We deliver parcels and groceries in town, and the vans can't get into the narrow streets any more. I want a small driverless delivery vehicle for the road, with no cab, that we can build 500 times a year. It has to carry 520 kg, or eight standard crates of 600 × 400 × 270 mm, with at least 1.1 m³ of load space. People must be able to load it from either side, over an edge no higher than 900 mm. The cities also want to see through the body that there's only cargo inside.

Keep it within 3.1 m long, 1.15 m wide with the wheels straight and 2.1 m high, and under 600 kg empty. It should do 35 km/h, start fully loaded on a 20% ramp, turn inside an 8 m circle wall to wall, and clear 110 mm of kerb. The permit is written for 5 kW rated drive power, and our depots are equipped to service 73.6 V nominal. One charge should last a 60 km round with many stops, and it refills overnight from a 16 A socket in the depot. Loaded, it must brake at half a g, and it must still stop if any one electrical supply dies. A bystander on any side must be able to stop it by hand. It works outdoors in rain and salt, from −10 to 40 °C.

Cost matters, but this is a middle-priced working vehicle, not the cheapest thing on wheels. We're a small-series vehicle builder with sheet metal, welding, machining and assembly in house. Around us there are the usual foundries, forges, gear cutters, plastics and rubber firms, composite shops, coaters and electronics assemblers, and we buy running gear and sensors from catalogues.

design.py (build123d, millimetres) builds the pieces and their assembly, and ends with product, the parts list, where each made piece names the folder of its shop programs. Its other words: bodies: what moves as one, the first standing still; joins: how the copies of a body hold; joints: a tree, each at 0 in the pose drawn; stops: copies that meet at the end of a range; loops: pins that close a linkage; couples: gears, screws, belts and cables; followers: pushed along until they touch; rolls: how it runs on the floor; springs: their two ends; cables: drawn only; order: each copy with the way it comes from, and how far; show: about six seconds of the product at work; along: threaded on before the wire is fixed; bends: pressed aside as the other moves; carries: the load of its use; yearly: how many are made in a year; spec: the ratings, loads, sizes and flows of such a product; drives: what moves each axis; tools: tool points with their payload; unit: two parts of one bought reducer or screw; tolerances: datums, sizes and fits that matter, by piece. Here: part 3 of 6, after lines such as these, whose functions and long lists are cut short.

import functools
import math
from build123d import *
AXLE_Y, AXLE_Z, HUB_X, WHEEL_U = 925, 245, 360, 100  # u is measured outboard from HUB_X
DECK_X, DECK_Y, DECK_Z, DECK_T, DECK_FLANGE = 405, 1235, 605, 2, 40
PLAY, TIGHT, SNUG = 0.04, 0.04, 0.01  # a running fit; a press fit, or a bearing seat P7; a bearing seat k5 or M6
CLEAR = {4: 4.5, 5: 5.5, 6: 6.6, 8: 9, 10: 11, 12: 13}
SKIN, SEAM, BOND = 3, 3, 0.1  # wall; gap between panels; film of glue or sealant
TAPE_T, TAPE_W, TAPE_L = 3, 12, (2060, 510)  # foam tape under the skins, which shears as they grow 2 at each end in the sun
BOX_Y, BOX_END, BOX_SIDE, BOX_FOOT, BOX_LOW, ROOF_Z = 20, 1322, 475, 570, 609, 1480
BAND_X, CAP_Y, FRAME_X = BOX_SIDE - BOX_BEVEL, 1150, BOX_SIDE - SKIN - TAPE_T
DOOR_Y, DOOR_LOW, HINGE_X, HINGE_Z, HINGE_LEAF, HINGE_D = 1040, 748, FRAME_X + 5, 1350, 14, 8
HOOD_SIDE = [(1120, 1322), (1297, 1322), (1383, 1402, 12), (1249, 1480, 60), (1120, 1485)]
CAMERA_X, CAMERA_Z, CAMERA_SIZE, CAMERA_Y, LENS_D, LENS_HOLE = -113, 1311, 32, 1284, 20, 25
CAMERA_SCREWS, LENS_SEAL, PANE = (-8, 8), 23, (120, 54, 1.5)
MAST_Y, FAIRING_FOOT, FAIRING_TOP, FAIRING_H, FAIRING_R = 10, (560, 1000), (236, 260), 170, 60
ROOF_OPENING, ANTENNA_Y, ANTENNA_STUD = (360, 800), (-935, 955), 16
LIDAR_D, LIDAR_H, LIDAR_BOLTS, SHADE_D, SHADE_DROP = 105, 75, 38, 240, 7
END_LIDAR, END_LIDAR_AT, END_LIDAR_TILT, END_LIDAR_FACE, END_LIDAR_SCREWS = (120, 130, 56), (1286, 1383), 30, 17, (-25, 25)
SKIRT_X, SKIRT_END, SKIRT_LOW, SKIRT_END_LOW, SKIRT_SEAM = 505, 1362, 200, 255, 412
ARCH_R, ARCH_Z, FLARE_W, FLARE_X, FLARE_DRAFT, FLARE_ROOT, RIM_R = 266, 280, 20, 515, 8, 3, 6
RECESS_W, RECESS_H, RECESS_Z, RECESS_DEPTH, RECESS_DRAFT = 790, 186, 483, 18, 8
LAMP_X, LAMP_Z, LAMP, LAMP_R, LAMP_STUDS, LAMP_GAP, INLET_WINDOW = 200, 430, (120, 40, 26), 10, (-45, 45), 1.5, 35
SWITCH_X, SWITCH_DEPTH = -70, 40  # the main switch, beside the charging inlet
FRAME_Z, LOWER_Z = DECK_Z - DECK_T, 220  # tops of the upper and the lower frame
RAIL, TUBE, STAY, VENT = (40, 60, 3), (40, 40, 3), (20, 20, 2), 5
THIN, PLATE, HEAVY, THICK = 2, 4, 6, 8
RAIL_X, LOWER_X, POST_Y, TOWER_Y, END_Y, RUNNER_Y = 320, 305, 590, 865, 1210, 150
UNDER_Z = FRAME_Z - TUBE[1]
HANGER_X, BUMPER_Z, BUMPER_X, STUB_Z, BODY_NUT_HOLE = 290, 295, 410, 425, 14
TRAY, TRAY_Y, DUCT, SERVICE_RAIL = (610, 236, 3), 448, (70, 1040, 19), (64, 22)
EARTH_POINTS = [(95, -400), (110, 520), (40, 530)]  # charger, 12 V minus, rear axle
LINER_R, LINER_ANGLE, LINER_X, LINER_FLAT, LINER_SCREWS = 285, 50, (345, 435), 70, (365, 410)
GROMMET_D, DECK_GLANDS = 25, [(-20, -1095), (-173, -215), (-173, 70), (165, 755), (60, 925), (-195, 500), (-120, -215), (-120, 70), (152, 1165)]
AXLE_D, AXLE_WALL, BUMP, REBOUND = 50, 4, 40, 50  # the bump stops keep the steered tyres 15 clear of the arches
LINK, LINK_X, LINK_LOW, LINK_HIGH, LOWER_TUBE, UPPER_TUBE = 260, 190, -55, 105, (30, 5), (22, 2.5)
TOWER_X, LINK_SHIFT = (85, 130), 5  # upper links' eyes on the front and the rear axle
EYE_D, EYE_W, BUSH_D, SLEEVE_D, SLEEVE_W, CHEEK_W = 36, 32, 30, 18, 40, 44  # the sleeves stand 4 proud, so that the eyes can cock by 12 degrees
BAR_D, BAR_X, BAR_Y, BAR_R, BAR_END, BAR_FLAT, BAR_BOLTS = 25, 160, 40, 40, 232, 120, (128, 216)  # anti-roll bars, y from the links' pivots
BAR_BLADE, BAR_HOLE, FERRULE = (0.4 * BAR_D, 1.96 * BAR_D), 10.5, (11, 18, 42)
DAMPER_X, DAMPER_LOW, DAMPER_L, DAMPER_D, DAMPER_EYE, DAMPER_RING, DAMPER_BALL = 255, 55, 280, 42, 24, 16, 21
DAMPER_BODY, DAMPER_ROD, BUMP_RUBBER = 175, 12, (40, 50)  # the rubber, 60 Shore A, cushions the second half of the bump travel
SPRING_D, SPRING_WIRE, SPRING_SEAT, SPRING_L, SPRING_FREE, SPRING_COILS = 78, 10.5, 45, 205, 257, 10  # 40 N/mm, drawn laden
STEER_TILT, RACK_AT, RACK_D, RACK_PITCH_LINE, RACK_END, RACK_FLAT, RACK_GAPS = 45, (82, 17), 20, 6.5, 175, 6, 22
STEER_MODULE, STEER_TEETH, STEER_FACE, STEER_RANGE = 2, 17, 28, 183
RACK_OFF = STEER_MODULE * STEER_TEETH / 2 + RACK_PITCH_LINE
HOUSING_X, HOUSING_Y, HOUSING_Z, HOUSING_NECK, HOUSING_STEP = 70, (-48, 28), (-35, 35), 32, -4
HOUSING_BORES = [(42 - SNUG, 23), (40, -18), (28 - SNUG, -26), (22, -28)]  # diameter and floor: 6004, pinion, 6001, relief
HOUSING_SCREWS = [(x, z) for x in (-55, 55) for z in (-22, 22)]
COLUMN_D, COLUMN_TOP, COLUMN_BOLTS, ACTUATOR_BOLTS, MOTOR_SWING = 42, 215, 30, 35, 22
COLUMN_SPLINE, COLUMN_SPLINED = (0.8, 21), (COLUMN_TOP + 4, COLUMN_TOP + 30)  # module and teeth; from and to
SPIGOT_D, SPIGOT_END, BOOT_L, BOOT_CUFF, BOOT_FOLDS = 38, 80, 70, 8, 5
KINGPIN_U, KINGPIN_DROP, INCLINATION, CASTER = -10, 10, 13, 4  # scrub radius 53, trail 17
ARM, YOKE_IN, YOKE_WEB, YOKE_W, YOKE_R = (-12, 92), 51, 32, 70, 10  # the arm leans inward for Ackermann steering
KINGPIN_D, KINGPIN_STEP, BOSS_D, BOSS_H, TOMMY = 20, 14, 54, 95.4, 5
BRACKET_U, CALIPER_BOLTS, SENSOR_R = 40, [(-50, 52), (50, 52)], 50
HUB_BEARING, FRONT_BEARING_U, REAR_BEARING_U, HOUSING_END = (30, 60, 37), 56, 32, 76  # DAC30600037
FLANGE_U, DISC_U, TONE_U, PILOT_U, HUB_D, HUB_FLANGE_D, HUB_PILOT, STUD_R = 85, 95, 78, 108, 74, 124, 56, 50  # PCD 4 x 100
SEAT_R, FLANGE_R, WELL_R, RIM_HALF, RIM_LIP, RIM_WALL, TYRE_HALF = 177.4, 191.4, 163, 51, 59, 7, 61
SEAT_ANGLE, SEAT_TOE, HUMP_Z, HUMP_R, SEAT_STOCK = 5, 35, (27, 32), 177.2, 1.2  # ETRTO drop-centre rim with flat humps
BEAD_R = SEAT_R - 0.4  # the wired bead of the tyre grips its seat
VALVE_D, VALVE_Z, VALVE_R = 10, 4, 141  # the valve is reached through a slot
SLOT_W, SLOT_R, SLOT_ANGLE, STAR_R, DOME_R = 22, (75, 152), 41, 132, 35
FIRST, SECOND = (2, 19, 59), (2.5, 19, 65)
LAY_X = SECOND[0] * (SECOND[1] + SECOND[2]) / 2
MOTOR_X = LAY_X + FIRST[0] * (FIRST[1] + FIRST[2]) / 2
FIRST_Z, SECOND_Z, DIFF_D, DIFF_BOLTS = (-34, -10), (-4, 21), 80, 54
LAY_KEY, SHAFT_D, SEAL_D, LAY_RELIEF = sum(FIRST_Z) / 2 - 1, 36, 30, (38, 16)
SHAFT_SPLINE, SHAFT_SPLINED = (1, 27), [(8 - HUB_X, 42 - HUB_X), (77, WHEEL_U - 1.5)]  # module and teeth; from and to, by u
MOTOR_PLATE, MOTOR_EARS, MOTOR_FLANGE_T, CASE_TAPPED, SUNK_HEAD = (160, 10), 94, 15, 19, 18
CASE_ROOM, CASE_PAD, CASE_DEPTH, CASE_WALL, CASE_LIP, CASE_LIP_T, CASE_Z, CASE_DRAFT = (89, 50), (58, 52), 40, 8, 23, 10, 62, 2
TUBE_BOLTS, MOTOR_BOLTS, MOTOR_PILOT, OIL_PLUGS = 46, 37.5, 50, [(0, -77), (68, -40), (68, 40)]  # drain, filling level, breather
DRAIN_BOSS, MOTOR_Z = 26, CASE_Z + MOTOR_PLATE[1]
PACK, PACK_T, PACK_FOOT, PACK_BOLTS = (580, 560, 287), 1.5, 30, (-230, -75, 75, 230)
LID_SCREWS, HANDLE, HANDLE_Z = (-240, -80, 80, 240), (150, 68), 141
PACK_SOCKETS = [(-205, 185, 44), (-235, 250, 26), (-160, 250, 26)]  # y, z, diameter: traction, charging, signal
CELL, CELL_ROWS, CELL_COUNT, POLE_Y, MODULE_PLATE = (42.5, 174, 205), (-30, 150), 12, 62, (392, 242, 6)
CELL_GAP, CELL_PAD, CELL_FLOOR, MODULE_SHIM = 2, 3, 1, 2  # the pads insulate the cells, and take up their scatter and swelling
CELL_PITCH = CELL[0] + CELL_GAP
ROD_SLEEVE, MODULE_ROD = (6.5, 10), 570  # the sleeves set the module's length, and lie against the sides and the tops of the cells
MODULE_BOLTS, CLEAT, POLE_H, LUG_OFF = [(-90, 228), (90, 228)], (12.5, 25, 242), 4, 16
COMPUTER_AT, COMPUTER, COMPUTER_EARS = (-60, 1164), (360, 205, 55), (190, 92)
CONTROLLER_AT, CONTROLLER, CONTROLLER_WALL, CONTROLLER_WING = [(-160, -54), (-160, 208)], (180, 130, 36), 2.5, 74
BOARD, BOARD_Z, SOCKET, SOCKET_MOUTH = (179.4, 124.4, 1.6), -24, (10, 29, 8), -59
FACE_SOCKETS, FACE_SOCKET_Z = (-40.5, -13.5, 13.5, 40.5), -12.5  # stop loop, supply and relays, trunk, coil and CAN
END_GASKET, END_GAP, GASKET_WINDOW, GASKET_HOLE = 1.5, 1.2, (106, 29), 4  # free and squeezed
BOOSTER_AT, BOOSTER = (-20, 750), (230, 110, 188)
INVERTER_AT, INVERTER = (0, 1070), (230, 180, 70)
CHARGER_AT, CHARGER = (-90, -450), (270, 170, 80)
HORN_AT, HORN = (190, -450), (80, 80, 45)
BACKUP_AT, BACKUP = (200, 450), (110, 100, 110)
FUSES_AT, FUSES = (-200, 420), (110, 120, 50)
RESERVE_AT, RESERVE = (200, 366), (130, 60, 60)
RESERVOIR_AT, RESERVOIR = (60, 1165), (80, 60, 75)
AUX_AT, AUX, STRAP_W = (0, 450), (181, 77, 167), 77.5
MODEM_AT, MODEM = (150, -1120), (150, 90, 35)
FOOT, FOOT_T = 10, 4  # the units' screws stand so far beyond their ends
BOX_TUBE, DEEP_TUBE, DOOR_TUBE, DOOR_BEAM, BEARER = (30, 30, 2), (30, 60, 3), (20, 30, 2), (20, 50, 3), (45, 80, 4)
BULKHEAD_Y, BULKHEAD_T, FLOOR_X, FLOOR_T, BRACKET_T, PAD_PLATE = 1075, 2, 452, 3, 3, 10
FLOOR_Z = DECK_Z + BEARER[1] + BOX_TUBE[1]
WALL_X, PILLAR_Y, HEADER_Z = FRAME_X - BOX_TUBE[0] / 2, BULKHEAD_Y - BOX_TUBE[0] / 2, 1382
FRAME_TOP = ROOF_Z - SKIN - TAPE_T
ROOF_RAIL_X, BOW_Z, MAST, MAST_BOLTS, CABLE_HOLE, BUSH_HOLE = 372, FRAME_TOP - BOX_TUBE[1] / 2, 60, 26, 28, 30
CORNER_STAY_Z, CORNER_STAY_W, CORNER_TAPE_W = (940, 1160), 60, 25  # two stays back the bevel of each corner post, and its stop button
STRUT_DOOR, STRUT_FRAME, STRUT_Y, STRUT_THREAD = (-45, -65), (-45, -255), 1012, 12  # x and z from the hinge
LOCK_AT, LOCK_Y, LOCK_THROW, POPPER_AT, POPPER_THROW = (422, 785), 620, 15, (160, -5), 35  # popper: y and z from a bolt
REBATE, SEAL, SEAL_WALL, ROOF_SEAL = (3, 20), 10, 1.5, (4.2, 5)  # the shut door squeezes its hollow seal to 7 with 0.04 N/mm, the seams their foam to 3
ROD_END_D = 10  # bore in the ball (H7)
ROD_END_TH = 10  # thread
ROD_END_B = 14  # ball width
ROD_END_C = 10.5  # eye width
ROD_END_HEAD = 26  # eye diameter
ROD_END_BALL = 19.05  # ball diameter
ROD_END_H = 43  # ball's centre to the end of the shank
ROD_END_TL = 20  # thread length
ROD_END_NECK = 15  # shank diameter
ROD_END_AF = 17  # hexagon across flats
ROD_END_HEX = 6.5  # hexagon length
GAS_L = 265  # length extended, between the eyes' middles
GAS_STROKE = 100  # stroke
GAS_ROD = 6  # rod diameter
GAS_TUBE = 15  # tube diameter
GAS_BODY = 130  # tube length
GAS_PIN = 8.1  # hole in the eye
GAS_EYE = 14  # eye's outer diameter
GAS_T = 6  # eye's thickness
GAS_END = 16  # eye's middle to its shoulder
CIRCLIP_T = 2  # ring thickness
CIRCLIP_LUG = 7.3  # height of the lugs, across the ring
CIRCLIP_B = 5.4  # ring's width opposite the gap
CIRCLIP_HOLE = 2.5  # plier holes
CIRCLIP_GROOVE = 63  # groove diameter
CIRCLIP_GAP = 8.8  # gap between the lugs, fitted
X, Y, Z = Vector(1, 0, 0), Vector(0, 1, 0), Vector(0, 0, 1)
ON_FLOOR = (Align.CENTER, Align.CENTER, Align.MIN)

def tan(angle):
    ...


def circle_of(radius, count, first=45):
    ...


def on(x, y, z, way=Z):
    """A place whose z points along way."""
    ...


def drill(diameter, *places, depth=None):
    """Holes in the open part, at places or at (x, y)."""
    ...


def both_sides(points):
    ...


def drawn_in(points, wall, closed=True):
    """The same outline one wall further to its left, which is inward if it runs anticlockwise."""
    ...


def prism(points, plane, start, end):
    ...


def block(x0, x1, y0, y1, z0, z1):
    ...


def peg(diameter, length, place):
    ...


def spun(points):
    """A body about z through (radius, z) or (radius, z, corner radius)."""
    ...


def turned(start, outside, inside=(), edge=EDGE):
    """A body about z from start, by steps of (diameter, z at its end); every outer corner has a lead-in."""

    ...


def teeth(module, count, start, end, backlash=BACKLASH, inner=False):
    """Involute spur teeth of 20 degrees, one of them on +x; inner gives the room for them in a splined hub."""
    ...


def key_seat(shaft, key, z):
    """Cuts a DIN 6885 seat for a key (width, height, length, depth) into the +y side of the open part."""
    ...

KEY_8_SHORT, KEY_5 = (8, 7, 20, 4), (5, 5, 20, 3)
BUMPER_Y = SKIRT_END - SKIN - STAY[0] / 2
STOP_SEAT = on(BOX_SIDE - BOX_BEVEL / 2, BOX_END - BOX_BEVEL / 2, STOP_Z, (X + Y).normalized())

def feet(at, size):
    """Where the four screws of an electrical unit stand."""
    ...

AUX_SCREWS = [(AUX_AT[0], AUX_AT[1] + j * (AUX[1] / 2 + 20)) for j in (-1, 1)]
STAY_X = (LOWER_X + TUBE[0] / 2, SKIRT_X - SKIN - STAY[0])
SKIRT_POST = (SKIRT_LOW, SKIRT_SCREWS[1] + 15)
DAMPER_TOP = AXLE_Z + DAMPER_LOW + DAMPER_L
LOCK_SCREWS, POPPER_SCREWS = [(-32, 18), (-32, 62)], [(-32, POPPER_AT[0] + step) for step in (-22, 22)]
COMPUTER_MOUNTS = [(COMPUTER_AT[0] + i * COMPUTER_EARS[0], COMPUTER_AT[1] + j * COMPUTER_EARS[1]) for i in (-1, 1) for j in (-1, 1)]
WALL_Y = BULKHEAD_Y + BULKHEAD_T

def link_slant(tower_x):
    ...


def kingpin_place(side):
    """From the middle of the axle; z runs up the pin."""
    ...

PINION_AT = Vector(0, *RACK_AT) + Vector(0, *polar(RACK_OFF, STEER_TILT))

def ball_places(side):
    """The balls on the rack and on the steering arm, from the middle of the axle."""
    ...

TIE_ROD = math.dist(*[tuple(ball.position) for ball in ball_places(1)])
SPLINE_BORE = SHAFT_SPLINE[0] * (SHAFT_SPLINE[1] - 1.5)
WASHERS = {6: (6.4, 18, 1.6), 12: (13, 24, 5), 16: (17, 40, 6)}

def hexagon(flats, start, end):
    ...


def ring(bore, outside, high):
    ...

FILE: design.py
def make_body_nut():
    with BuildPart() as body:
        add(turned(-2.2, [(BODY_NUT_HOLE + TIGHT, 0), (17.4, 7.5)], [(10, 7.5)], edge=0))
    return body.part


def make_undertray_screw():
    with BuildPart() as screw:
        add(turned(-10, [(5, -3), (7, 0), (11, 2.7)], edge=0))
        add(block(-0.6, 0.6, -6, 6, 1.4, 2.7), mode=Mode.SUBTRACT)
    return screw.part


def make_module_rod():
    with BuildPart() as rod:
        add(peg(6, MODULE_ROD, Pos(0, 0, -MODULE_ROD)))
    return rod.part


def make_case_dowel():
    with BuildPart() as pin:
        add(turned(0, [(6, 16)]))
    return pin.part


def make_drain_plug():
    with BuildPart() as plug:
        add(turned(-12, [(12, 0), (17, 3)], edge=0))
        add(hexagon(6, -4, 3), mode=Mode.SUBTRACT)
    return plug.part


def make_breather():
    with BuildPart() as plug:
        add(turned(-10, [(12, 8), (16, 16)], [(3, 16)], edge=0))
        add(hexagon(17, 0, 6))
    return plug.part


def make_cable_bush():
    with BuildPart() as bush:
        add(turned(-BRACKET_T - SKIN - PAD_PLATE - 2, [(CABLE_HOLE + 0.8, 0), (CABLE_HOLE + 6, 2)], [(CABLE_HOLE - 6, 2)]))
    return bush.part


def make_kingpin_bush():
    with BuildPart() as bush:
        add(turned(-17, [(26 + TIGHT, 0), (32, 3)], [(KINGPIN_D, 3)]))
    return bush.part


def make_rack_yoke():
    with BuildPart() as plunger:
        add(turned(0, [(8, 3), (12, 26)], edge=0))
        add(hexagon(6, 21, 26), mode=Mode.SUBTRACT)
    return plunger.part


def make_rack_boot():
    """From the end of the housing's spigot along z; both cuffs are stretched on."""
    wide, narrow, step = 0.49 * SPIGOT_D, 0.49 * RACK_D, (BOOT_L - 6) / (2 * BOOT_FOLDS)
    inside = [(narrow, BOOT_L + BOOT_CUFF), (narrow, BOOT_L + 0.5), (21, BOOT_L + 0.5), *[(21 + 11 * (k % 2), BOOT_L - 3 - k * step) for k in range(2 * BOOT_FOLDS + 1)], (wide, 0), (wide, -BOOT_CUFF)]
    with BuildPart() as boot:
        add(spun([*inside, *reversed(drawn_in(inside, 1.2, closed=False))]))
    return boot.part


def make_tyre_valve():
    """Screws into the rim's well along x."""
    with BuildPart() as valve:
        with Locations(on(0, 0, VALVE_Z, X)):
            add(turned(VALVE_R - 7, [(14, VALVE_R + 11), (VALVE_D, WELL_R)], edge=0))
        with Locations((VALVE_R, 0, VALVE_Z)):
            Cylinder(3.85, 32, align=ON_FLOOR)  # 8V1
        drill(3, on(WELL_R, 0, VALVE_Z, X), depth=WELL_R - VALVE_R)
    return valve.part


def make_pack_vent():
    with BuildPart() as vent:
        add(turned(-10, [(12, 0), (16, 8)], edge=0))
        add(hexagon(17, 0, 4))
    return vent.part


def make_cable_lug():
    with BuildPart() as lug:
        with BuildSketch(), Locations((0, LUG_OFF / 2)):
            SlotCenterToCenter(LUG_OFF, 17, rotation=90)
        extrude(amount=THIN)
        add(peg(12.5, 20, Pos(0, LUG_OFF, 0)))
        drill(6.4, (0, 0))
    return lug.part


def make_cable_gland():
    with BuildPart() as gland:
        add(spun([(0, -8), (6, -8), (6, 5.5), (8.4, 5.5), (8.4, 16), (6, 22), (0, 22)]))
        add(hexagon(15, 0, 3.5))
        Hole(3.1)
    return gland.part


def make_grommet():
    with BuildPart() as grommet:
        add(turned(-2, [(GROMMET_D + 6, 0), (GROMMET_D, 2), (GROMMET_D + 6, 4)], [(19, 4)], edge=0))
    return grommet.part


def make_rubber_mount():
    with BuildPart() as mount:
        add(turned(-12, [(6, 0), (20, 20), (6, 33)], edge=0))
    return mount.part


# ---------------------------------------------------------------- bought: running gear
def make_link_bush():
    with BuildPart() as bush:  # the shell with its rubber
        add(turned(-EYE_W / 2, [(BUSH_D + 2 * TIGHT, EYE_W / 2)], [(SLEEVE_D + 0.06, EYE_W / 2)]))
        Sphere(SLEEVE_D / 2 + 2.03, mode=Mode.SUBTRACT)
    return bush.part


def ball_sleeve(bore, outside, length, ball):
    with BuildPart() as sleeve:
        Cylinder(outside / 2, length)
        Sphere(ball / 2)
        Hole(bore / 2)
    return sleeve.part


def make_link_sleeve():
    return ball_sleeve(12.1, SLEEVE_D, SLEEVE_W, SLEEVE_D + 4)


def make_damper_sleeve():
    return ball_sleeve(10.1, 14, DAMPER_EYE, DAMPER_BALL)


def damper_eye(z):
    """It tilts by 10 degrees on the ball of its sleeve."""
    with Locations(on(0, 0, z, X)):
        Cylinder(14, DAMPER_RING)
        Sphere(DAMPER_BALL / 2 + 0.03, mode=Mode.SUBTRACT)
        Hole(8.5)


def make_damper():
    with BuildPart() as body:
        add(turned(8, [(15, 24), (DAMPER_D, DAMPER_BODY)]))
        damper_eye(0)
        add(peg(32, BUMP + REBOUND + 12, Pos(0, 0, 30)), mode=Mode.SUBTRACT)
        add(peg(12.1, 100, Pos(0, 0, 100)), mode=Mode.SUBTRACT)
    return body.part


RUBBER_SEAT = SPRING_SEAT + SPRING_L - 6


def make_damper_rod():
    seat = SPRING_SEAT + SPRING_L
    with BuildPart() as rod:  # piston, rod, spring seat
        add(turned(30 + BUMP, [(31.9, 42 + BUMP), (DAMPER_ROD, RUBBER_SEAT), (56, seat), (SPRING_D, seat + 5), (36, seat + 11), (15, DAMPER_L - 8)], edge=0))
        damper_eye(DAMPER_L)
    return rod.part


def make_bump_rubber():
    diameter, length = BUMP_RUBBER
    with BuildPart() as rubber:
        add(turned(RUBBER_SEAT - length, [(diameter, RUBBER_SEAT)], [(DAMPER_ROD, RUBBER_SEAT)]))
    return rubber.part


def make_spring_collar():
    with BuildPart() as collar:
        add(turned(-8, [(SPRING_D, 0), (56, 8)], [(DAMPER_D, 8)]))
        drill(6, *circle_of(SPRING_D / 2, 8))  # for the hook spanner
    return collar.part


def make_tyre():
    half = [(AXLE_Z, 22), (AXLE_Z - 3, TYRE_HALF - 4, 16), (FLANGE_R + 16, TYRE_HALF + 1, 20), (FLANGE_R + 1, RIM_HALF + 5), (FLANGE_R + 0.5, RIM_HALF), (BEAD_R, RIM_HALF), (BEAD_R - 13 * tan(SEAT_ANGLE), RIM_HALF - 13)]
    half += [(FLANGE_R + 18, TYRE_HALF - 7, 12), (AXLE_Z - 12, TYRE_HALF - 12, 10)]
    with BuildPart() as tyre:
        add(spun([*half, *[(p[0], -p[1], *p[2:]) for p in reversed(half)]]))
        for z in (-28, -10, 10, 28):
            add(Pos(0, 0, z - 2.5) * ring(2 * AXLE_Z - 12, 2 * AXLE_Z + 10, 5), mode=Mode.SUBTRACT)
        with PolarLocations(AXLE_Z, 44), Locations(*[Pos(0, 0, side * 50) * Rot(side * 20, 0, 0) for side in (-1, 1)]):
            Box(16, 5, 30, mode=Mode.SUBTRACT)  # shoulder grooves
    return tyre.part


def make_brake_disc():
    with BuildPart() as disc:
        add(turned(62, [(210, 72), (140, WHEEL_U)], [(128, DISC_U), (HUB_PILOT + 0.1, WHEEL_U)]))
        drill(CLEAR[12], *circle_of(STUD_R, 4))
    return disc.part


def make_front_caliper():
    x, y = CALIPER_BOLTS[1]
    start = BRACKET_U + THICK
    with BuildPart() as caliper:
        add(prism(both_sides([(38, 74, 6), (52, 112, 10), (25, 128, 30)]), Plane.XY, start, 88))
        add(peg(214, 10.6, Pos(0, 0, 61.7)), mode=Mode.SUBTRACT)
        for side in (-1, 1):
            add(prism([(side * (x - 12), y - 12, 8), (side * (x + 12), y - 12, 8), (side * (x + 2), 105), (side * 25, 85)], Plane.XY, start, start + 12))
        add(peg(44, 26, Pos(0, 92, start - 26)))
        drill(10, *CALIPER_BOLTS)
    return caliper.part


def make_rear_caliper():
    with BuildPart() as caliper:
        add(make_front_caliper())
        with BuildSketch(Plane.XY.offset(-8)), Locations((18, 92)):
            SlotOverall(84, 48)  # parking motor
        extrude(amount=30)
    return caliper.part


def make_speed_sensor():
    with BuildPart() as sensor:
        add(peg(8, TONE_U - 1 - BRACKET_U, Pos()))
        add(hexagon(13, -12, 0))
    return sensor.part


def make_steering_actuator():
    with BuildPart() as unit:
        add(spun([(0, 0), (44, 0), (44, 6), (62, 10, 4), (62, 52, 6), (38, 60, 4), (35, 88, 6), (0, 88)]))
        with Locations(Rot(0, 0, -MOTOR_SWING) * on(8, 0, 32, -Y)):
            add(turned(30, [(50, 72), (92, 84), (80, 150), (72, 192)], edge=3))  # worm housing, motor and its electronics
        with PolarLocations(64, 3, 30), Locations((0, 0, 30)):
            Cylinder(9, 30)
        add(block(-18, 18, -12, 12, 80, 98))  # socket
        add(peg(36.1, 40, Pos()), mode=Mode.SUBTRACT)
        drill(8, *circle_of(ACTUATOR_BOLTS, 3, 90), depth=16)
    return unit.part


def make_steering_output():
    with BuildPart() as hub:
        Cylinder(18, 39.9, align=ON_FLOOR)
        add(teeth(*COLUMN_SPLINE, 0, 40, -2 * SNUG, inner=True), mode=Mode.SUBTRACT)  # tight on the flanks
    return hub.part


def make_motor():
    """From its flange at z = 0 toward +z; the terminal box is on -y."""
    with BuildPart() as motor:
        add(turned(-MOTOR_PLATE[1] - 5, [(MOTOR_PILOT - 0.05, 0), (146, 172), (160, 188), (90, 204)], edge=2))
        with BuildSketch():
            RectangleRounded(MOTOR_PLATE[0], MOTOR_PLATE[0], 14)
        extrude(amount=MOTOR_FLANGE_T)
        with PolarLocations(74, 24), Locations((0, 0, 95)):
            Box(11, 4, 156)
        add(block(-45, 45, -112, -60, 60, 140))
        add(turned(-MOTOR_PLATE[1] - 5, [(20.1, 20), (90, 170), (20.1, 190)], edge=0), mode=Mode.SUBTRACT)
        drill(CLEAR[8], *circle_of(MOTOR_EARS, 4))
    return motor.part


def make_motor_rotor():
    shoulder, tip = -MOTOR_Z - FIRST_Z[0], -MOTOR_Z - FIRST_Z[1]
    with BuildPart() as rotor:
        add(turned(tip, [(16.02, shoulder), (20, 20.1), (89, 169.9), (20, 188)]))
        key_seat(16, KEY_5, (shoulder + tip) / 2)
    return rotor.part


def make_differential():
    with BuildPart() as cage:
        outside = [(40 + SNUG, -CASE_DEPTH), (48, -32), (DIFF_D - PLAY, SECOND_Z[1]), (130, SECOND_Z[1] + 8), (48, CASE_DEPTH), (40 + SNUG, CASE_DEPTH + 15)]
        add(turned(-CASE_DEPTH - 15, outside, [(35.1, -26), (56, 26), (35.1, CASE_DEPTH + 15)]))
        add(peg(11.8, 60, on(-30, 0, 0, X)))  # cross pin of the bevel pinions
        drill(8.4, *circle_of(DIFF_BOLTS, 6, 30))
    return cage.part


def make_side_gear():
    with BuildPart() as gear:
        add(turned(6, [(55.8, 25.9), (35, 54.5)], [(SPLINE_BORE, 44), (SEAL_D + 1, 54.5)]))
        add(teeth(*SHAFT_SPLINE, 0, 60, 0, inner=True), mode=Mode.SUBTRACT)
    return gear.part


# ---------------------------------------------------------------- bought: electrics and fittings
def unit_base(size, high, hole=CLEAR[6]):
    """A case on a foot plate with four holes."""
    with BuildPart() as unit:
        with BuildSketch():
            RectangleRounded(size[0] + 4 * FOOT, size[1], 6)
        extrude(amount=FOOT_T)
        with BuildSketch():
            RectangleRounded(size[0], size[1] - 2, 8)
        extrude(amount=high)
        drill(hole, *feet((0, 0), size))
    return unit.part


def finned(size):
    with BuildPart() as unit:
        add(unit_base(size, size[2] - 14))
        with GridLocations(16, 0, size[0] // 16 - 1, 1):
            Box(4, size[1] - 20, size[2], align=ON_FLOOR)
    return unit.part


def make_inverter():
    return finned(INVERTER)


def make_charger():
    return finned(CHARGER)


def make_fuse_box():
    return unit_base(FUSES, FUSES[2])


def make_reserve_supply():
    return unit_base(RESERVE, RESERVE[2])


def make_brake_reservoir():
    with BuildPart() as tank:
        add(unit_base(RESERVOIR, RESERVOIR[2] - 20, CLEAR[4]))
        add(turned(RESERVOIR[2] - 21, [(36, RESERVOIR[2] - 14), (44, RESERVOIR[2])]))
    return tank.part


def make_modem():
    return unit_base(MODEM, MODEM[2], CLEAR[4])


def make_horn():
    with BuildPart() as horn:
        add(unit_base(HORN, 12))
        add(spun([(0, 12), (20, 12), (20, 24), (38, 28), (38, 38, 3), (15, HORN[2]), (0, HORN[2])]))
    return horn.part

def make_backup_brake_unit():
    with BuildPart() as unit:
        add(unit_base(BACKUP, 60))
        add(turned(60, [(70, BACKUP[2])], edge=3))
    return unit.part


def make_brake_booster():
    """Hangs by its foot plate: valve block and electronics, gear housing, motor and master cylinder."""
    with BuildPart() as unit:
        add(unit_base(BOOSTER, 52))
        with Locations(on(0, 0, 82, X)):
            add(turned(-128, [(42, -50), (104, 60), (70, 105)], edge=4))
        with Locations(on(0, 0, BOOSTER[2] - 42, X)):
            add(turned(-55, [(84, 55)], edge=8))
    return unit.part


def make_auxiliary_battery():
    with BuildPart() as battery:
        Box(*AUX, align=ON_FLOOR)
        fillet(battery.edges(), 2)
        with Locations((-70, 0, AUX[2]), (70, 0, AUX[2])):
            Cylinder(9, 12, align=ON_FLOOR)
    return battery.part


def make_cell():
    with BuildPart() as cell:
        Box(*CELL, align=ON_FLOOR)
        with Locations((0, -POLE_Y, CELL[2]), (0, POLE_Y, CELL[2])):
            Cylinder(9, POLE_H, align=ON_FLOOR)
        drill(6, *[(0, y, CELL[2] + POLE_H) for y in (-POLE_Y, POLE_Y)], depth=10)
    return cell.part


def make_pack_switchgear():
    with BuildPart() as unit:  # management board, then contactor and fuse
        Box(400, 100, 10, align=ON_FLOOR)
        add(block(20, 190, -45, 45, 10, 45))
        add(peg(66, 75, Pos(-130, 0, 10)))
        add(block(-75, 5, -18, 18, 10, 50))
    return unit.part


def pack_socket(diameter):
    with BuildPart() as socket:
        add(turned(-16, [(diameter - 10, 0), (diameter, 4), (diameter - 6, 22)]))
    return socket.part


def make_traction_socket():
    return pack_socket(PACK_SOCKETS[0][2])


def make_small_socket():
    return pack_socket(PACK_SOCKETS[1][2])


def make_pack_nut():
    with BuildPart() as body:
        add(hexagon(14, 0, 6.5))
        Hole(4)
    return body.part


def make_traction_socket_nut():
    with BuildPart() as body:
        add(hexagon(42, 0, 6))
        Hole(PACK_SOCKETS[0][2] / 2 - 5)
    return body.part


def make_pack_handle():
    with BuildPart() as handle:
        with BuildSketch():
            RectangleRounded(*HANDLE, 6)
        extrude(amount=PACK_T)
        with BuildSketch():
            RectangleRounded(HANDLE[0] - 14, HANDLE[1] - 14, 10)
            RectangleRounded(HANDLE[0] - 30, HANDLE[1] - 30, 3, mode=Mode.SUBTRACT)
        extrude(amount=12)
        fillet(handle.faces().sort_by(Axis.Z)[-1].edges(), 3)
    return handle.part


def make_controller_socket():
    with BuildPart() as socket:
        Box(*SOCKET, align=ON_FLOOR)
    return socket.part


def make_face_socket():
    with BuildPart() as socket:
        add(turned(-10, [(12, 0), (17, 3), (12, 14)]))
    return socket.part


def make_face_socket_nut():
    with BuildPart() as body:
        add(hexagon(15, 0, 3))
        Hole(6)
    return body.part


COMPUTER_FAN = (60, 110)  # from the middle, and across
COMPUTER_SOCKETS = (-150, -85, -50, 45, 75, 105)  # x in the vehicle


def make_computer():
    width, height, deep = COMPUTER
    with BuildPart() as computer:
        with BuildSketch():
            RectangleRounded(width, height, 8)
        extrude(amount=deep)
        with GridLocations(0, 10, 1, 19):
            Box(width - 24, 3, deep + 15, align=ON_FLOOR)
        with Locations((COMPUTER_FAN[0], 0, deep)):
            Cylinder(COMPUTER_FAN[1] / 2 + 2, 15, align=ON_FLOOR)
            Cylinder(COMPUTER_FAN[1] / 2, 15, align=ON_FLOOR, mode=Mode.SUBTRACT)
            Cylinder(20, 13, align=ON_FLOOR)
            with PolarLocations(35, 7):
                Box(36, 3, 12, rotation=(0, 0, 20), align=ON_FLOOR)
        with BuildSketch(), GridLocations(0, 2 * COMPUTER_EARS[1], 1, 2):
            SlotCenterToCenter(2 * COMPUTER_EARS[0], 20)
        extrude(amount=FOOT_T)
        drill(CLEAR[6], *[(x - COMPUTER_AT[0], z - COMPUTER_AT[1]) for x, z in COMPUTER_MOUNTS])
        for x in COMPUTER_SOCKETS:
            add(peg(14, 12, on(x - COMPUTER_AT[0], height / 2, 35, Y)))
        add(block(-50, 10, -height / 2 - 12, 0, 22, 48))  # the trunk's plug
    return computer.part


def make_roof_lidar():
    with BuildPart() as lidar:
        add(turned(0, [(LIDAR_D, 18), (LIDAR_D - 6, LIDAR_H - 14), (LIDAR_D, LIDAR_H)], edge=1.5))
        with BuildSketch(), Locations((0, LIDAR_D / 2)):  # cable outlet
            SlotOverall(64, 22, rotation=90)
        extrude(amount=8)
        with BuildSketch(Plane.XY.offset(LIDAR_H - 2)):  # lugs under the shade
            SlotOverall(LIDAR_D + 36, 12, rotation=90)
        extrude(amount=-10)
        drill(5, *circle_of(LIDAR_BOLTS, 3, 90), depth=10)
        drill(6, (0, 0, LIDAR_H), depth=10)
    return lidar.part


def make_end_lidar():
    width, length, height = END_LIDAR
    with BuildPart() as lidar:
        add(prism([(-length / 2, 0), (length / 2 - height * tan(END_LIDAR_FACE), 0), (length / 2, height), (-length / 2, height)], Plane.YZ, -width / 2, width / 2))
        fillet([e for e in lidar.edges() if abs((e % 0.5).Z) > 0.5], 20)
        fillet(lidar.faces().sort_by(Axis.Z)[-1].edges(), 6)
        drill(5, *[(0, y) for y in END_LIDAR_SCREWS], depth=10)
    return lidar.part


def make_camera():
    with BuildPart() as camera:
        Box(CAMERA_SIZE, CAMERA_SIZE, CAMERA_SIZE)
        fillet(camera.edges().filter_by(Axis.Y), 5)
        add(peg(LENS_D, BOX_END - CAMERA_Y, on(0, 0, 0, Y)))
        drill(5, *[(0, y, -CAMERA_SIZE / 2) for y in CAMERA_SCREWS], depth=11)
    return camera.part


def antenna(outline):
    with BuildPart() as body:
        add(spun([(0, -20), (ANTENNA_STUD / 2, -20), (ANTENNA_STUD / 2, 0), *outline]))
    return body.part


def make_front_antenna():
    return antenna([(56, 0), (74, 11, 2), (40, 30, 110), (0, 30)])


def make_rear_antenna():
    return antenna([(48, 0), (80, 20, 4), (80, 46, 20), (42, 75, 70), (0, 75)])


def lamp():
    with BuildPart() as body:
        with BuildSketch():
            RectangleRounded(*LAMP[:2], LAMP_R)
        extrude(amount=LAMP[2])
        fillet(body.faces().sort_by(Axis.Z)[-1].edges(), 2.5)
        for d, x in ((16, 0), *[(6, x) for x in LAMP_STUDS]):  # socket and studs
            add(peg(d, 14, Pos(x, 0, -14)))
    return body.part


def make_head_lamp():
    return lamp()


def make_tail_lamp():
    return lamp()


def make_stop_button():
    with BuildPart() as button:
        add(spun([(0, -47), (10, -47), (10, -14), (11, -14), (11, 0), (14.75, 0), (14.75, 11), (9, 11), (9, 20), (15, 20), (15, 37, 5), (0, 39)]))
    return button.part


def make_charging_inlet():
    with BuildPart() as inlet:
        add(turned(-30, [(20, -14), (22, 0), (29, 4), (24, 16), (30, 38)]))
    return inlet.part


def make_main_switch():
    with BuildPart() as switch:
        add(turned(-SWITCH_DEPTH, [(20, -14), (22, 0), (29, 22)]))  # IEC 60947-5-1, 22 mm
        add(block(-1, 1, -4, 4, 4, 22), mode=Mode.SUBTRACT)  # keyway
    return switch.part


def make_stop_button_nut():
    with BuildPart() as body:
        add(hexagon(27, 0, 6))
        Hole(11)
    return body.part


def hinge_leaf(way):
    """Along y about its pin; the knuckles of the two leaves alternate."""
    step, face = 2 * DOOR_Y / 13, FRAME_X + SKIN - HINGE_X
    with BuildPart() as leaf:
        add(block(face - SKIN, face, -DOOR_Y, DOOR_Y, way, way * HINGE_LEAF))
        add(peg(HINGE_D, 2 * DOOR_Y, on(0, -DOOR_Y, 0, Y)))
        for k in range(way > 0, 13, 2):
            add(peg(HINGE_D + 5, step + 0.2, on(0, k * step - DOOR_Y - 0.1, 0, Y)), mode=Mode.SUBTRACT)
        add(peg(4 if way > 0 else 4.1, 2 * DOOR_Y, on(0, -DOOR_Y, 0, Y)), mode=Mode.ADD if way > 0 else Mode.SUBTRACT)
    return leaf.part


def make_hinge():
    return hinge_leaf(1)


def make_hinge_leaf():
    return hinge_leaf(-1)


LOCK_FLOOR = FLOOR_Z + FLOOR_T - LOCK_AT[1]


def lock_foot(screws):
    add(block(-42, 0, screws[0][1] - 13, screws[1][1] + 13, LOCK_FLOOR, LOCK_FLOOR + FOOT_T))
    drill(CLEAR[4], *screws)


def make_door_lock():
    with BuildPart() as lock:
        add(block(-20, 8, 5, 75, LOCK_FLOOR, 14))
        add(block(-5.05, 5.05, 5, 40, -5.05, 5.05), mode=Mode.SUBTRACT)
        add(peg(17.2, 5 + LOCK_THROW, on(0, 35, 0, Y)), mode=Mode.SUBTRACT)
        lock_foot(LOCK_SCREWS)
    return lock.part


def make_door_popper():
    y, z = POPPER_AT
    with BuildPart() as popper:
        add(block(-60, 8, y - 10, y + 10, LOCK_FLOOR, z + 10))
        add(peg(8.1, 70, on(-55, y, z, X)), mode=Mode.SUBTRACT)
        add(peg(11.2, 5 + POPPER_THROW, on(-55, y, z, X)), mode=Mode.SUBTRACT)
        lock_foot(POPPER_SCREWS)
    return popper.part


def make_popper_pin():
    with BuildPart() as plunger:
        with Locations(on(0, *POPPER_AT, X)):
            add(turned(-55, [(11, -50), (8, FRAME_X - DOOR_TUBE[0] - LOCK_AT[0])]))
    return plunger.part


def make_lock_bolt():
    with BuildPart() as bolt:
        add(prism([(-5, -5.5), (-4.5, -5.5), (5, 4), (5, 35), (-5, 35)], Plane.XY, -5, 5))  # the striker pushes the sprung bolt back by its bevel
        add(peg(17, 5, on(0, 35, 0, Y)))
    return bolt.part


def make_rod_end():
    with BuildPart() as body:
        with Locations(Location((0, 0, 0), (90, 0, 0))):
            Cylinder(ROD_END_HEAD / 2, ROD_END_C)
        fillet(body.edges().filter_by(GeomType.CIRCLE), ROD_END_C * 0.15)
        with Locations((0, 0, -ROD_END_H)):
            Cylinder(ROD_END_NECK / 2, ROD_END_H - ROD_END_BALL / 4 - ROD_END_HEAD / 4, align=(Align.CENTER, Align.CENTER, Align.MIN))
        with BuildSketch(Plane.XY.offset(-ROD_END_H)):
            RegularPolygon(ROD_END_AF / 2, 6, major_radius=False)
        extrude(amount=ROD_END_HEX)
        with Locations((0, 0, -ROD_END_H)):
            Cylinder(ROD_END_TH / 2, ROD_END_TL, align=(Align.CENTER, Align.CENTER, Align.MIN), mode=Mode.SUBTRACT)  # tapped
        with Locations(Location((0, ROD_END_C / 2, 0), (90, 0, 0)), Location((0, -ROD_END_C / 2, 0), (90, 0, 0))):
            Cylinder(ROD_END_BALL * 0.35 + ROD_END_HEAD * 0.15, ROD_END_C * 0.1, mode=Mode.SUBTRACT)  # the race lies a little below the eye's faces
        Sphere(ROD_END_BALL / 2 + 0.03, mode=Mode.SUBTRACT)
    return body.part


def make_rod_end_ball():
    with BuildPart() as ball:
        Sphere(ROD_END_BALL / 2)
        Box(ROD_END_BALL, ROD_END_B, ROD_END_BALL, mode=Mode.INTERSECT)
        with Locations(Location((0, 0, 0), (90, 0, 0))):
            Cylinder(ROD_END_D / 2, ROD_END_B, mode=Mode.SUBTRACT)
    return ball.part


def gas_spring_eye(x, way):
    with BuildPart() as eye:  # a flat eye at x, its neck pointing along way
        Cylinder(GAS_EYE / 2, GAS_T)
        with Locations((way * (GAS_END - 3) / 2, 0, 0)):
            Box(GAS_END - 3, 0.8 * GAS_EYE, GAS_T)
        with Locations(Location((way * (GAS_END - 1.5), 0, 0), (0, 90, 0))):
            Cylinder(0.45 * GAS_EYE, 3)  # the round shoulder
        Cylinder(GAS_PIN / 2, GAS_T, mode=Mode.SUBTRACT)
    return eye.part.moved(Location((x, 0, 0)))


def make_gas_spring():
    with BuildPart() as tube:
        with Locations(Location((GAS_END, 0, 0), (0, 90, 0))):
            Cylinder(GAS_TUBE / 2, GAS_BODY, align=(Align.CENTER, Align.CENTER, Align.MIN))
        fillet(tube.faces().sort_by(Axis.X)[0].edges(), 0.2 * GAS_TUBE)
        fillet(tube.faces().sort_by(Axis.X)[-1].edges(), 0.1 * GAS_TUBE)
        with Locations(Location((GAS_END + GAS_BODY - 0.6 * GAS_TUBE, 0, 0), (0, 90, 0))):
            Torus(GAS_TUBE / 2 + 0.6, 1.2, mode=Mode.SUBTRACT)  # the groove rolled in to hold the rod's guide
        with Locations(Location((GAS_END + GAS_BODY, 0, 0), (0, 90, 0))):
            Cylinder(GAS_ROD / 2 + 0.1, GAS_BODY - 6, align=(Align.CENTER, Align.CENTER, Align.MAX), mode=Mode.SUBTRACT)
        add(gas_spring_eye(0, 1))
    return tube.part


def make_gas_spring_rod():
    with BuildPart() as rod:
        with Locations(Location((GAS_L - GAS_END, 0, 0), (0, 90, 0))):
            Cylinder(GAS_ROD / 2, GAS_L - 2 * GAS_END - 8 - GAS_STROKE, align=(Align.CENTER, Align.CENTER, Align.MAX))  # its inner end stops short of the tube's end when pushed in
        add(gas_spring_eye(GAS_L, -1))
    return rod.part


def make_circlip():
    outer = CIRCLIP_GROOVE / 2  # it presses on the groove's floor
    reach, across = outer - CIRCLIP_LUG + CIRCLIP_HOLE, CIRCLIP_GAP / 2 + CIRCLIP_HOLE  # a plier hole from the middle of the ring, and of the gap
    turn = math.asin(across / reach)
    with BuildPart() as ring:
        with BuildSketch() as flat:
            Circle(outer + CIRCLIP_B)
            with Locations((0, -0.2 * CIRCLIP_B)):
                Circle(outer - 0.8 * CIRCLIP_B, mode=Mode.SUBTRACT)  # off centre: the ring thins towards its lugs
            with Locations(Location((0, 0, 0), (0, 0, math.degrees(turn)))):
                with Locations((-CIRCLIP_GAP / 4, -outer)):
                    Rectangle(2 * CIRCLIP_HOLE + CIRCLIP_GAP / 2, 2 * CIRCLIP_LUG)
            mirror(about=Plane.YZ)
            Circle(outer, mode=Mode.INTERSECT)
            Rectangle(CIRCLIP_GAP, 2 * outer, align=(Align.CENTER, Align.MAX), mode=Mode.SUBTRACT)
            fillet(flat.vertices(), 0.2 * CIRCLIP_B)
            with Locations(*[(side * across, -reach * math.cos(turn)) for side in (-1, 1)]):
                Circle(CIRCLIP_HOLE / 2, mode=Mode.SUBTRACT)  # for the pliers
        extrude(amount=CIRCLIP_T)
    return ring.part


# ---------------------------------------------------------------- where the copies stand
def upright(x, y, z):
    return Pos(x, y, z) * Rot(0, -90, 0)


def lengthwise(x, y, z):
    return Pos(x, y, z) * Rot(0, 0, 90)


def each(frames, *places):
    return [frame * place for frame in frames for place in places]


def cheeks(frame, x, gap, thickness=PLATE):
    """A pair of plates on both sides of a gap."""
    return [frame * on(x - gap / 2 - thickness, 0, 0, X), frame * on(x + gap / 2, 0, 0, X)]


def key_place(shaft, key, z):
    return Location(Plane((0, shaft / 2 - key[3], z), x_dir=Z, z_dir=Y))


SIDES = (1, -1)
TURNS = [Location(), Rot(0, 0, 180)]  # left or rear, then right or front
BOX = each([Pos(0, BOX_Y, 0)], *TURNS)
AXLES = [Pos(0, -AXLE_Y, AXLE_Z), Pos(0, AXLE_Y, AXLE_Z)]
CORNERS = each(each(AXLES, *TURNS), on(HUB_X, 0, 0, X))  # front left, front right, rear left, rear right
HUBS = each(CORNERS, Rot(0, 0, SLOT_ANGLE))
BRAKES = [corner * Rot(0, 0, -lean) for corner, lean in zip(CORNERS, (CASTER, -CASTER, 0, 0))]
FRONT_BEAM = AXLES[0] * Rot(-CASTER, 0, 0)
KINGPINS = [FRONT_BEAM * kingpin_place(side) for side in SIDES]
STEERING = AXLES[0] * Pos(PINION_AT) * Rot(STEER_TILT, 0, 0)
PINION = STEERING * Rot(0, 0, 90)
RACK_RATIO = math.radians(STEER_MODULE * STEER_TEETH / 2)
RACK_STROKE = STEER_RANGE * RACK_RATIO
HALVES = each([AXLES[1] * on(0, 0, 0, X)], Location(), Rot(180, 0, 0))
LAYSHAFT = HALVES[0] * Pos(LAY_X, 0, 0)
MOTOR_PINION = HALVES[0] * Pos(MOTOR_X, 0, 0) * Rot(0, 0, 90 / FIRST[1])
ROTOR = MOTOR_PINION * Pos(0, 0, -MOTOR_Z) * Rot(0, 0, 90) * Rot(180, 0, 0)
MAST_TOP = Pos(0, MAST_Y, ROOF_Z + FAIRING_H)
STRAP_Z = UNDER_Z + 4
CONTROLLERS = [lengthwise(x, y, STRAP_Z) for x, y in CONTROLLER_AT]
TRAY_Z, HUNG_Z, PACK_FLOOR, FRONT_WALL = LOWER_Z + TRAY[2], UNDER_Z - HEAVY, LOWER_Z + PACK_T, BOX_Y - WALL_Y

LINKS = [  # name, eye on the frame, eye on the axle
    (f"{axle} {level} {hand} link", Vector(side * LINK_X, end * (AXLE_Y - LINK), AXLE_Z + z), Vector(side * x, end * AXLE_Y, AXLE_Z + z))
    for axle, end, tower in (("front", -1, TOWER_X[0]), ("rear", 1, TOWER_X[1]))
    for level, x, z in (("lower", LINK_X, LINK_LOW), ("upper", tower, LINK_HIGH))
    for hand, side in (("left", 1), ("right", -1))
]
EYES = [on(*eye, X * math.copysign(1, eye.X)) for _, *eyes in LINKS for eye in eyes]
EYE_CHEEKS = [thickness for name, *_ in LINKS for thickness in (PLATE, HEAVY if "upper" in name else PLATE)]
LINK_TUBES = [Location(Plane((a + b) / 2, x_dir=Y * b.Y, z_dir=Z * (-b.X * b.Y))) * Rot(0, 0, -link_slant(abs(b.X))) for _, a, b in LINKS]
DAMPERS = each(each(AXLES, *TURNS), Pos(DAMPER_X, 0, DAMPER_LOW))
DAMPER_PINS = [(0, PLATE), (DAMPER_L, HEAVY)]
ROLL_BARS = each(TURNS[::-1], Pos(0, AXLE_Y - LINK, AXLE_Z + LINK_LOW))
FERRULES = [on(side * (BAR_X + BAR_BLADE[0] / 2), end * (AXLE_Y - LINK + y), AXLE_Z + LINK_LOW, X * side) for end in (-1, 1) for side in SIDES for y in BAR_BOLTS]
TIE_RODS = [[(AXLES[0] * ball).position for ball in ball_places(side)] for side in SIDES]
ROD_ENDS = [Location(Plane(a, x_dir=Z.cross(a - b), z_dir=a - b)) for ends in TIE_RODS for a, b in (ends, ends[::-1])]
BALL_PINS = [(AXLES[0] * ball * Rot(180, 0, 0), grip) for side in SIDES for ball, grip in zip(ball_places(side), (2 * RACK_FLAT, THICK))]
BALLS = [pin * Rot(90, 0, 0) for pin, _ in BALL_PINS]
STRUTS = [(turn, end) for turn in BOX for end in SIDES]
STRUT_SHUT = STRUT_DOOR[1] - STRUT_FRAME[1]
STRUT_PINS = [turn * on(HINGE_X + x, end * STRUT_Y, HINGE_Z + z, Y * -end) for turn, end in STRUTS for x, z in (STRUT_DOOR, STRUT_FRAME)]
GAS_SPRINGS = [Location(Plane((pin * Pos(0, 0, 8.75)).position, x_dir=-Z, z_dir=Y)) for pin in STRUT_PINS[::2]]
CELL_X = [(k - (CELL_COUNT - 1) / 2) * CELL_PITCH for k in range(CELL_COUNT)]
MODULE = each([Pos(0, sum(CELL_ROWS) / 2, PACK_FLOOR)], *TURNS)
CELL_Z = PACK_FLOOR + CELL_FLOOR
POLE_Z, LEDGE_Z = CELL_Z + CELL[2] + POLE_H, LOWER_Z + PACK[2] + THIN
CELLS = [(x, y) for x in CELL_X for y in CELL_ROWS][1:]
END_POLES = [(CELL_X[1], CELL_ROWS[0] - POLE_Y), (CELL_X[0], CELL_ROWS[1] - POLE_Y)]
TRAY_FIXINGS = [(*at, FOOT_T) for unit in ((CHARGER_AT, CHARGER), (HORN_AT, HORN), (BACKUP_AT, BACKUP), (FUSES_AT, FUSES), (RESERVE_AT, RESERVE)) for at in feet(*unit)]
TRAY_FIXINGS += [(*at, PACK_T) for at in AUX_SCREWS] + [(*at, THIN) for at in EARTH_POINTS]
SOCKETS = [on(-PACK[0] / 2, y, LOWER_Z + z, -X) for y, z, _ in PACK_SOCKETS]
CONTROLLER_END = CONTROLLER[0] / 2 + END_GAP
FACE_PLUGS = each(CONTROLLERS, *[on(-CONTROLLER_END - THIN, y, FACE_SOCKET_Z, -X) for y in FACE_SOCKETS])
SERVICE_Y = BUMPER_Y - RECESS_DEPTH - STAY[0] / 2
*LAMPS, INLET, SWITCH = [on(x, SERVICE_Y, LAMP_Z, Y) for x in (LAMP_X, -LAMP_X, 0, SWITCH_X)]
STOP_BUTTONS = each(BOX, STOP_SEAT)
HOOD_CHIN, HOOD_NOSE = [Vector(0, *p[:2]) for p in drawn_in(HOOD_SIDE, SKIN)[1:3]]
HOOD_SLOPE = (HOOD_NOSE - HOOD_CHIN).normalized()
TAPE_X, TAPE_Z = FRAME_X + TAPE_T / 2, FRAME_TOP + TAPE_T / 2
CORNER_STAYS = each(BOX, *[Pos(0, 0, z) * Rot(0, 180 * (side < 0), 0) for side in SIDES for z in CORNER_STAY_Z])
CANT_RUN = SKIN + TAPE_T + REBATE[0] + REBATE[1] / 2 - (BAND_X - ROOF_RAIL_X - DEEP_TUBE[0] / 2) * math.sqrt(2)  # down the bevel to the ledge's middle
CANT_SEAT = on(BAND_X, 0, ROOF_Z, (X + Z).normalized()) * Pos(0, -CANT_RUN, -SKIN - TAPE_T) * Rot(90, 0, 0)
RUBBER_MOUNTS = [on(x, FRONT_WALL, z, -Y) for x, z in COMPUTER_MOUNTS]
DOOR_X, REBATE_X = FRAME_X - DOOR_TUBE[0] / 2, WALL_X - (BOX_TUBE[0] - REBATE[0]) / 2
LOCKS = each(BOX, *[Pos(LOCK_AT[0], end * LOCK_Y, LOCK_AT[1]) for end in SIDES])
SEAL_X = REBATE_X + (REBATE[0] + SEAL) / 2
HUB_BEARINGS = [corner * Pos(0, 0, u) for corner, u in zip(CORNERS, [FRONT_BEARING_U] * 2 + [REAR_BEARING_U] * 2)]

PLACES = {
    # frame
    "Rail": each(TURNS, lengthwise(RAIL_X, 0, FRAME_Z - RAIL[1] / 2)),
    "Cross tube": each(TURNS, *[Pos(0, y, FRAME_Z - TUBE[1] / 2) for y in (POST_Y, TOWER_Y, END_Y)]),
    "Controller strap": [lengthwise(CONTROLLER_AT[0][0] + side * CONTROLLER_WING, 0, STRAP_Z + STAY[1] / 2) for side in SIDES],
    "Post": each(TURNS, *[upright(side * LINK_X, POST_Y, (UNDER_Z + LOWER_Z) / 2) for side in SIDES]),
    "Lower cross tube": each(TURNS, *[Pos(0, y, LOWER_Z - TUBE[1] / 2) for y in (POST_Y, RUNNER_Y)]),
    "Lower rail": each(TURNS, lengthwise(LOWER_X, 0, LOWER_Z - TUBE[1] / 2)),
    "Skirt stay": each(TURNS, *[Pos(sum(STAY_X) / 2, end * POST_Y, SKIRT_LOW + STAY[1] / 2) for end in SIDES]),
    "Skirt post": each(TURNS, *[upright(STAY_X[1] + STAY[0] / 2, end * POST_Y, sum(SKIRT_POST) / 2) for end in SIDES]),
    "Outrigger": each(TURNS, *[Pos(RAIL_X + RAIL[0] / 2 + 42, end * AXLE_Y, ARCH_Z + LINER_R + SKIN + STAY[1] / 2) for end in SIDES]),
    "Link hanger": [place for turn in TURNS for side in SIDES for place in cheeks(turn, side * LINK_X, SLEEVE_W)],
    "Tower cheek": [place for turn in TURNS for side in SIDES for place in cheeks(turn * Pos(0, AXLE_Y, DAMPER_TOP), side * DAMPER_X, DAMPER_EYE, HEAVY)],
    "Bumper hanger": each(TURNS, *[on(side * HANGER_X - PLATE / 2, 0, 0, X) for side in SIDES]),
    "Bumper beam": each(TURNS, Pos(0, BUMPER_Y, BUMPER_Z)),
    "Fascia stub": each(TURNS, *[Pos(side * HANGER_X, BUMPER_Y - RECESS_DEPTH, STUB_Z) for side in SIDES]),
    "Wing stay": each(TURNS, Pos(0, 0, BUMPER_Z), Pos(0, 0, BUMPER_Z) * Rot(0, 180, 0)),
    "Service rail": [on(0, SERVICE_Y, LAMP_Z, -Y)],
    "Lamp bracket": [on(side * LAMP_X, -SERVICE_Y, LAMP_Z, Y) for side in SIDES],
    "Cable duct": each(TURNS, Pos(LOWER_X + (TUBE[0] + DUCT[0]) / 2, 0, SKIRT_LOW)),
    "Front tray": [Pos(0, 0, LOWER_Z)],
    "Rear tray": [Pos(0, 0, LOWER_Z)],
    "Tray nut": [on(x, y, LOWER_Z, -Z) for x, y, _ in TRAY_FIXINGS],
    "Booster carrier": [Pos(0, 0, HUNG_Z)],
    "Inverter carrier": [Pos(0, 0, HUNG_Z)],
    "Deck": [Pos(0, 0, DECK_Z)],
    "Deck edge": each(TURNS, Pos(0, 0, DECK_Z)),
    "Cable gland": [on(x, y, FRAME_Z, -Z) for x, y in DECK_GLANDS],
    "Gland nut": [Pos(x, y, DECK_Z) for x, y in DECK_GLANDS],
    # suspension
    "Lower link": LINK_TUBES[0:2] + LINK_TUBES[4:6],
    "Front upper link": LINK_TUBES[2:4],
    "Rear upper link": LINK_TUBES[6:8],
    "Link eye": EYES,
    "Link bush": EYES,
    "Link sleeve": EYES,
    "Link bolt": [eye * Pos(0, 0, SLEEVE_W / 2 + t) for eye, t in zip(EYES, EYE_CHEEKS)],
    "Link nut": [eye * on(0, 0, -SLEEVE_W / 2 - t, -Z) for eye, t in zip(EYES, EYE_CHEEKS)],
    "Link ferrule": FERRULES,
    "Anti roll bar": ROLL_BARS,
    "Bar bolt": each(FERRULES, Pos(0, 0, FERRULE[2])),
    "Bar nut": each(FERRULES, on(0, 0, -BAR_BLADE[0], -Z)),
    "Upper cheek": [place for axle, x in zip(AXLES, TOWER_X) for side in SIDES for place in cheeks(axle, side * x, SLEEVE_W, HEAVY)],
    "Lower cheek": [place for axle in AXLES for side in SIDES for place in cheeks(axle * Rot(180, 0, 0), side * LINK_X, SLEEVE_W)],
    "Damper cheek": [place for axle in AXLES for side in SIDES for place in cheeks(axle, side * DAMPER_X, DAMPER_EYE)],
    "Damper": DAMPERS,
    "Damper rod": DAMPERS,
    "Bump rubber": DAMPERS,
    "Damper sleeve": each(DAMPERS, *[on(0, 0, z, X) for z, _ in DAMPER_PINS]),
    "Road spring": each(DAMPERS, Pos(0, 0, SPRING_SEAT)),
    "Spring collar": each(DAMPERS, Pos(0, 0, SPRING_SEAT)),
    "Damper bolt": each(DAMPERS, *[on(-DAMPER_EYE / 2 - t, 0, z, -X) for z, t in DAMPER_PINS]),
    "Damper nut": each(DAMPERS, *[on(DAMPER_EYE / 2 + t, 0, z, X) for z, t in DAMPER_PINS]),
    # front axle
    "Front axle tube": [FRONT_BEAM],
    "Kingpin boss": KINGPINS,
    "Lock stop": [pin * Pos(0, 0, KINGPIN_DROP + THICK) * Rot(0, 180 * (side < 0), 0) for pin, side in zip(KINGPINS, SIDES)],
    "Kingpin bush": each(KINGPINS, Pos(0, 0, BOSS_H / 2), on(0, 0, -BOSS_H / 2, -Z)),
    "Kingpin": KINGPINS,
    "Kingpin washer": each(KINGPINS, on(0, 0, -YOKE_IN - THICK, -Z)),
    "Kingpin nut": each(KINGPINS, on(0, 0, -YOKE_IN - THICK - WASHERS[12][2], -Z)),
    "Left yoke": KINGPINS[:1],
    "Right yoke": KINGPINS[1:],
    "Spindle": CORNERS[:2],
    "Front caliper bracket": each(BRAKES[:2], Pos(0, 0, BRACKET_U)),
    "Front hub": HUBS[:2],
    "Front caliper": BRAKES[:2],
    "Rack saddle": cheeks(STEERING, 0, 56, HEAVY),
    "Rack plate": [STEERING * on(0, HOUSING_Y[0] - THICK, 0, Y)],
    "Rack housing": [STEERING],
    "Housing screw": [STEERING * on(x, HOUSING_STEP, z, Y) for x, z in HOUSING_SCREWS],
    "Rack bush": [STEERING * on(side * (SPIGOT_END - 21), -RACK_OFF, 0, X * side) for side in SIDES],
    "Rack": [STEERING * Pos(0, -RACK_OFF, 0) * Rot(-90, 0, 0)],
    "Rack stop": [STEERING * on(side * (SPIGOT_END + RACK_STROKE + 0.1), -RACK_OFF, 0, X * side) for side in SIDES],
    "Rack boot": [STEERING * on(side * SPIGOT_END, -RACK_OFF, 0, X * side) for side in SIDES],
    "Rack yoke": [STEERING * on(0, -RACK_OFF - RACK_D / 2, 0, -Y)],
    "Steering pinion": [PINION],
    "Pinion foot bearing": [STEERING * Pos(0, 0, HOUSING_BORES[2][1])],
    "Pinion foot bearing inner": [STEERING * Pos(0, 0, HOUSING_BORES[2][1])],
    "Pinion bearing": [STEERING * Pos(0, 0, HOUSING_BORES[0][1])],
    "Pinion bearing inner": [STEERING * Pos(0, 0, HOUSING_BORES[0][1])],
    "Pinion tube": [STEERING],
    "Pinion tube bolt": [STEERING * Pos(x, y, HOUSING_Z[1] + 8) for x, y in circle_of(COLUMN_BOLTS, 4)],
    "Pinion key": [ROTOR * key_place(16, KEY_5, -MOTOR_Z - sum(FIRST_Z) / 2)],
    "Steering actuator": [STEERING * Pos(0, 0, COLUMN_TOP)],
    "Steering output": [PINION * Pos(0, 0, COLUMN_TOP)],
    "Actuator bolt": [STEERING * on(x, y, COLUMN_TOP - 8, -Z) for x, y in circle_of(ACTUATOR_BOLTS, 3, 90)],
    "Tie rod": each(ROD_ENDS[::2], Pos(0, 0, -TIE_ROD / 2)),
    "Rod end": ROD_ENDS[::2],
    "Rod end ball": BALLS[::2],
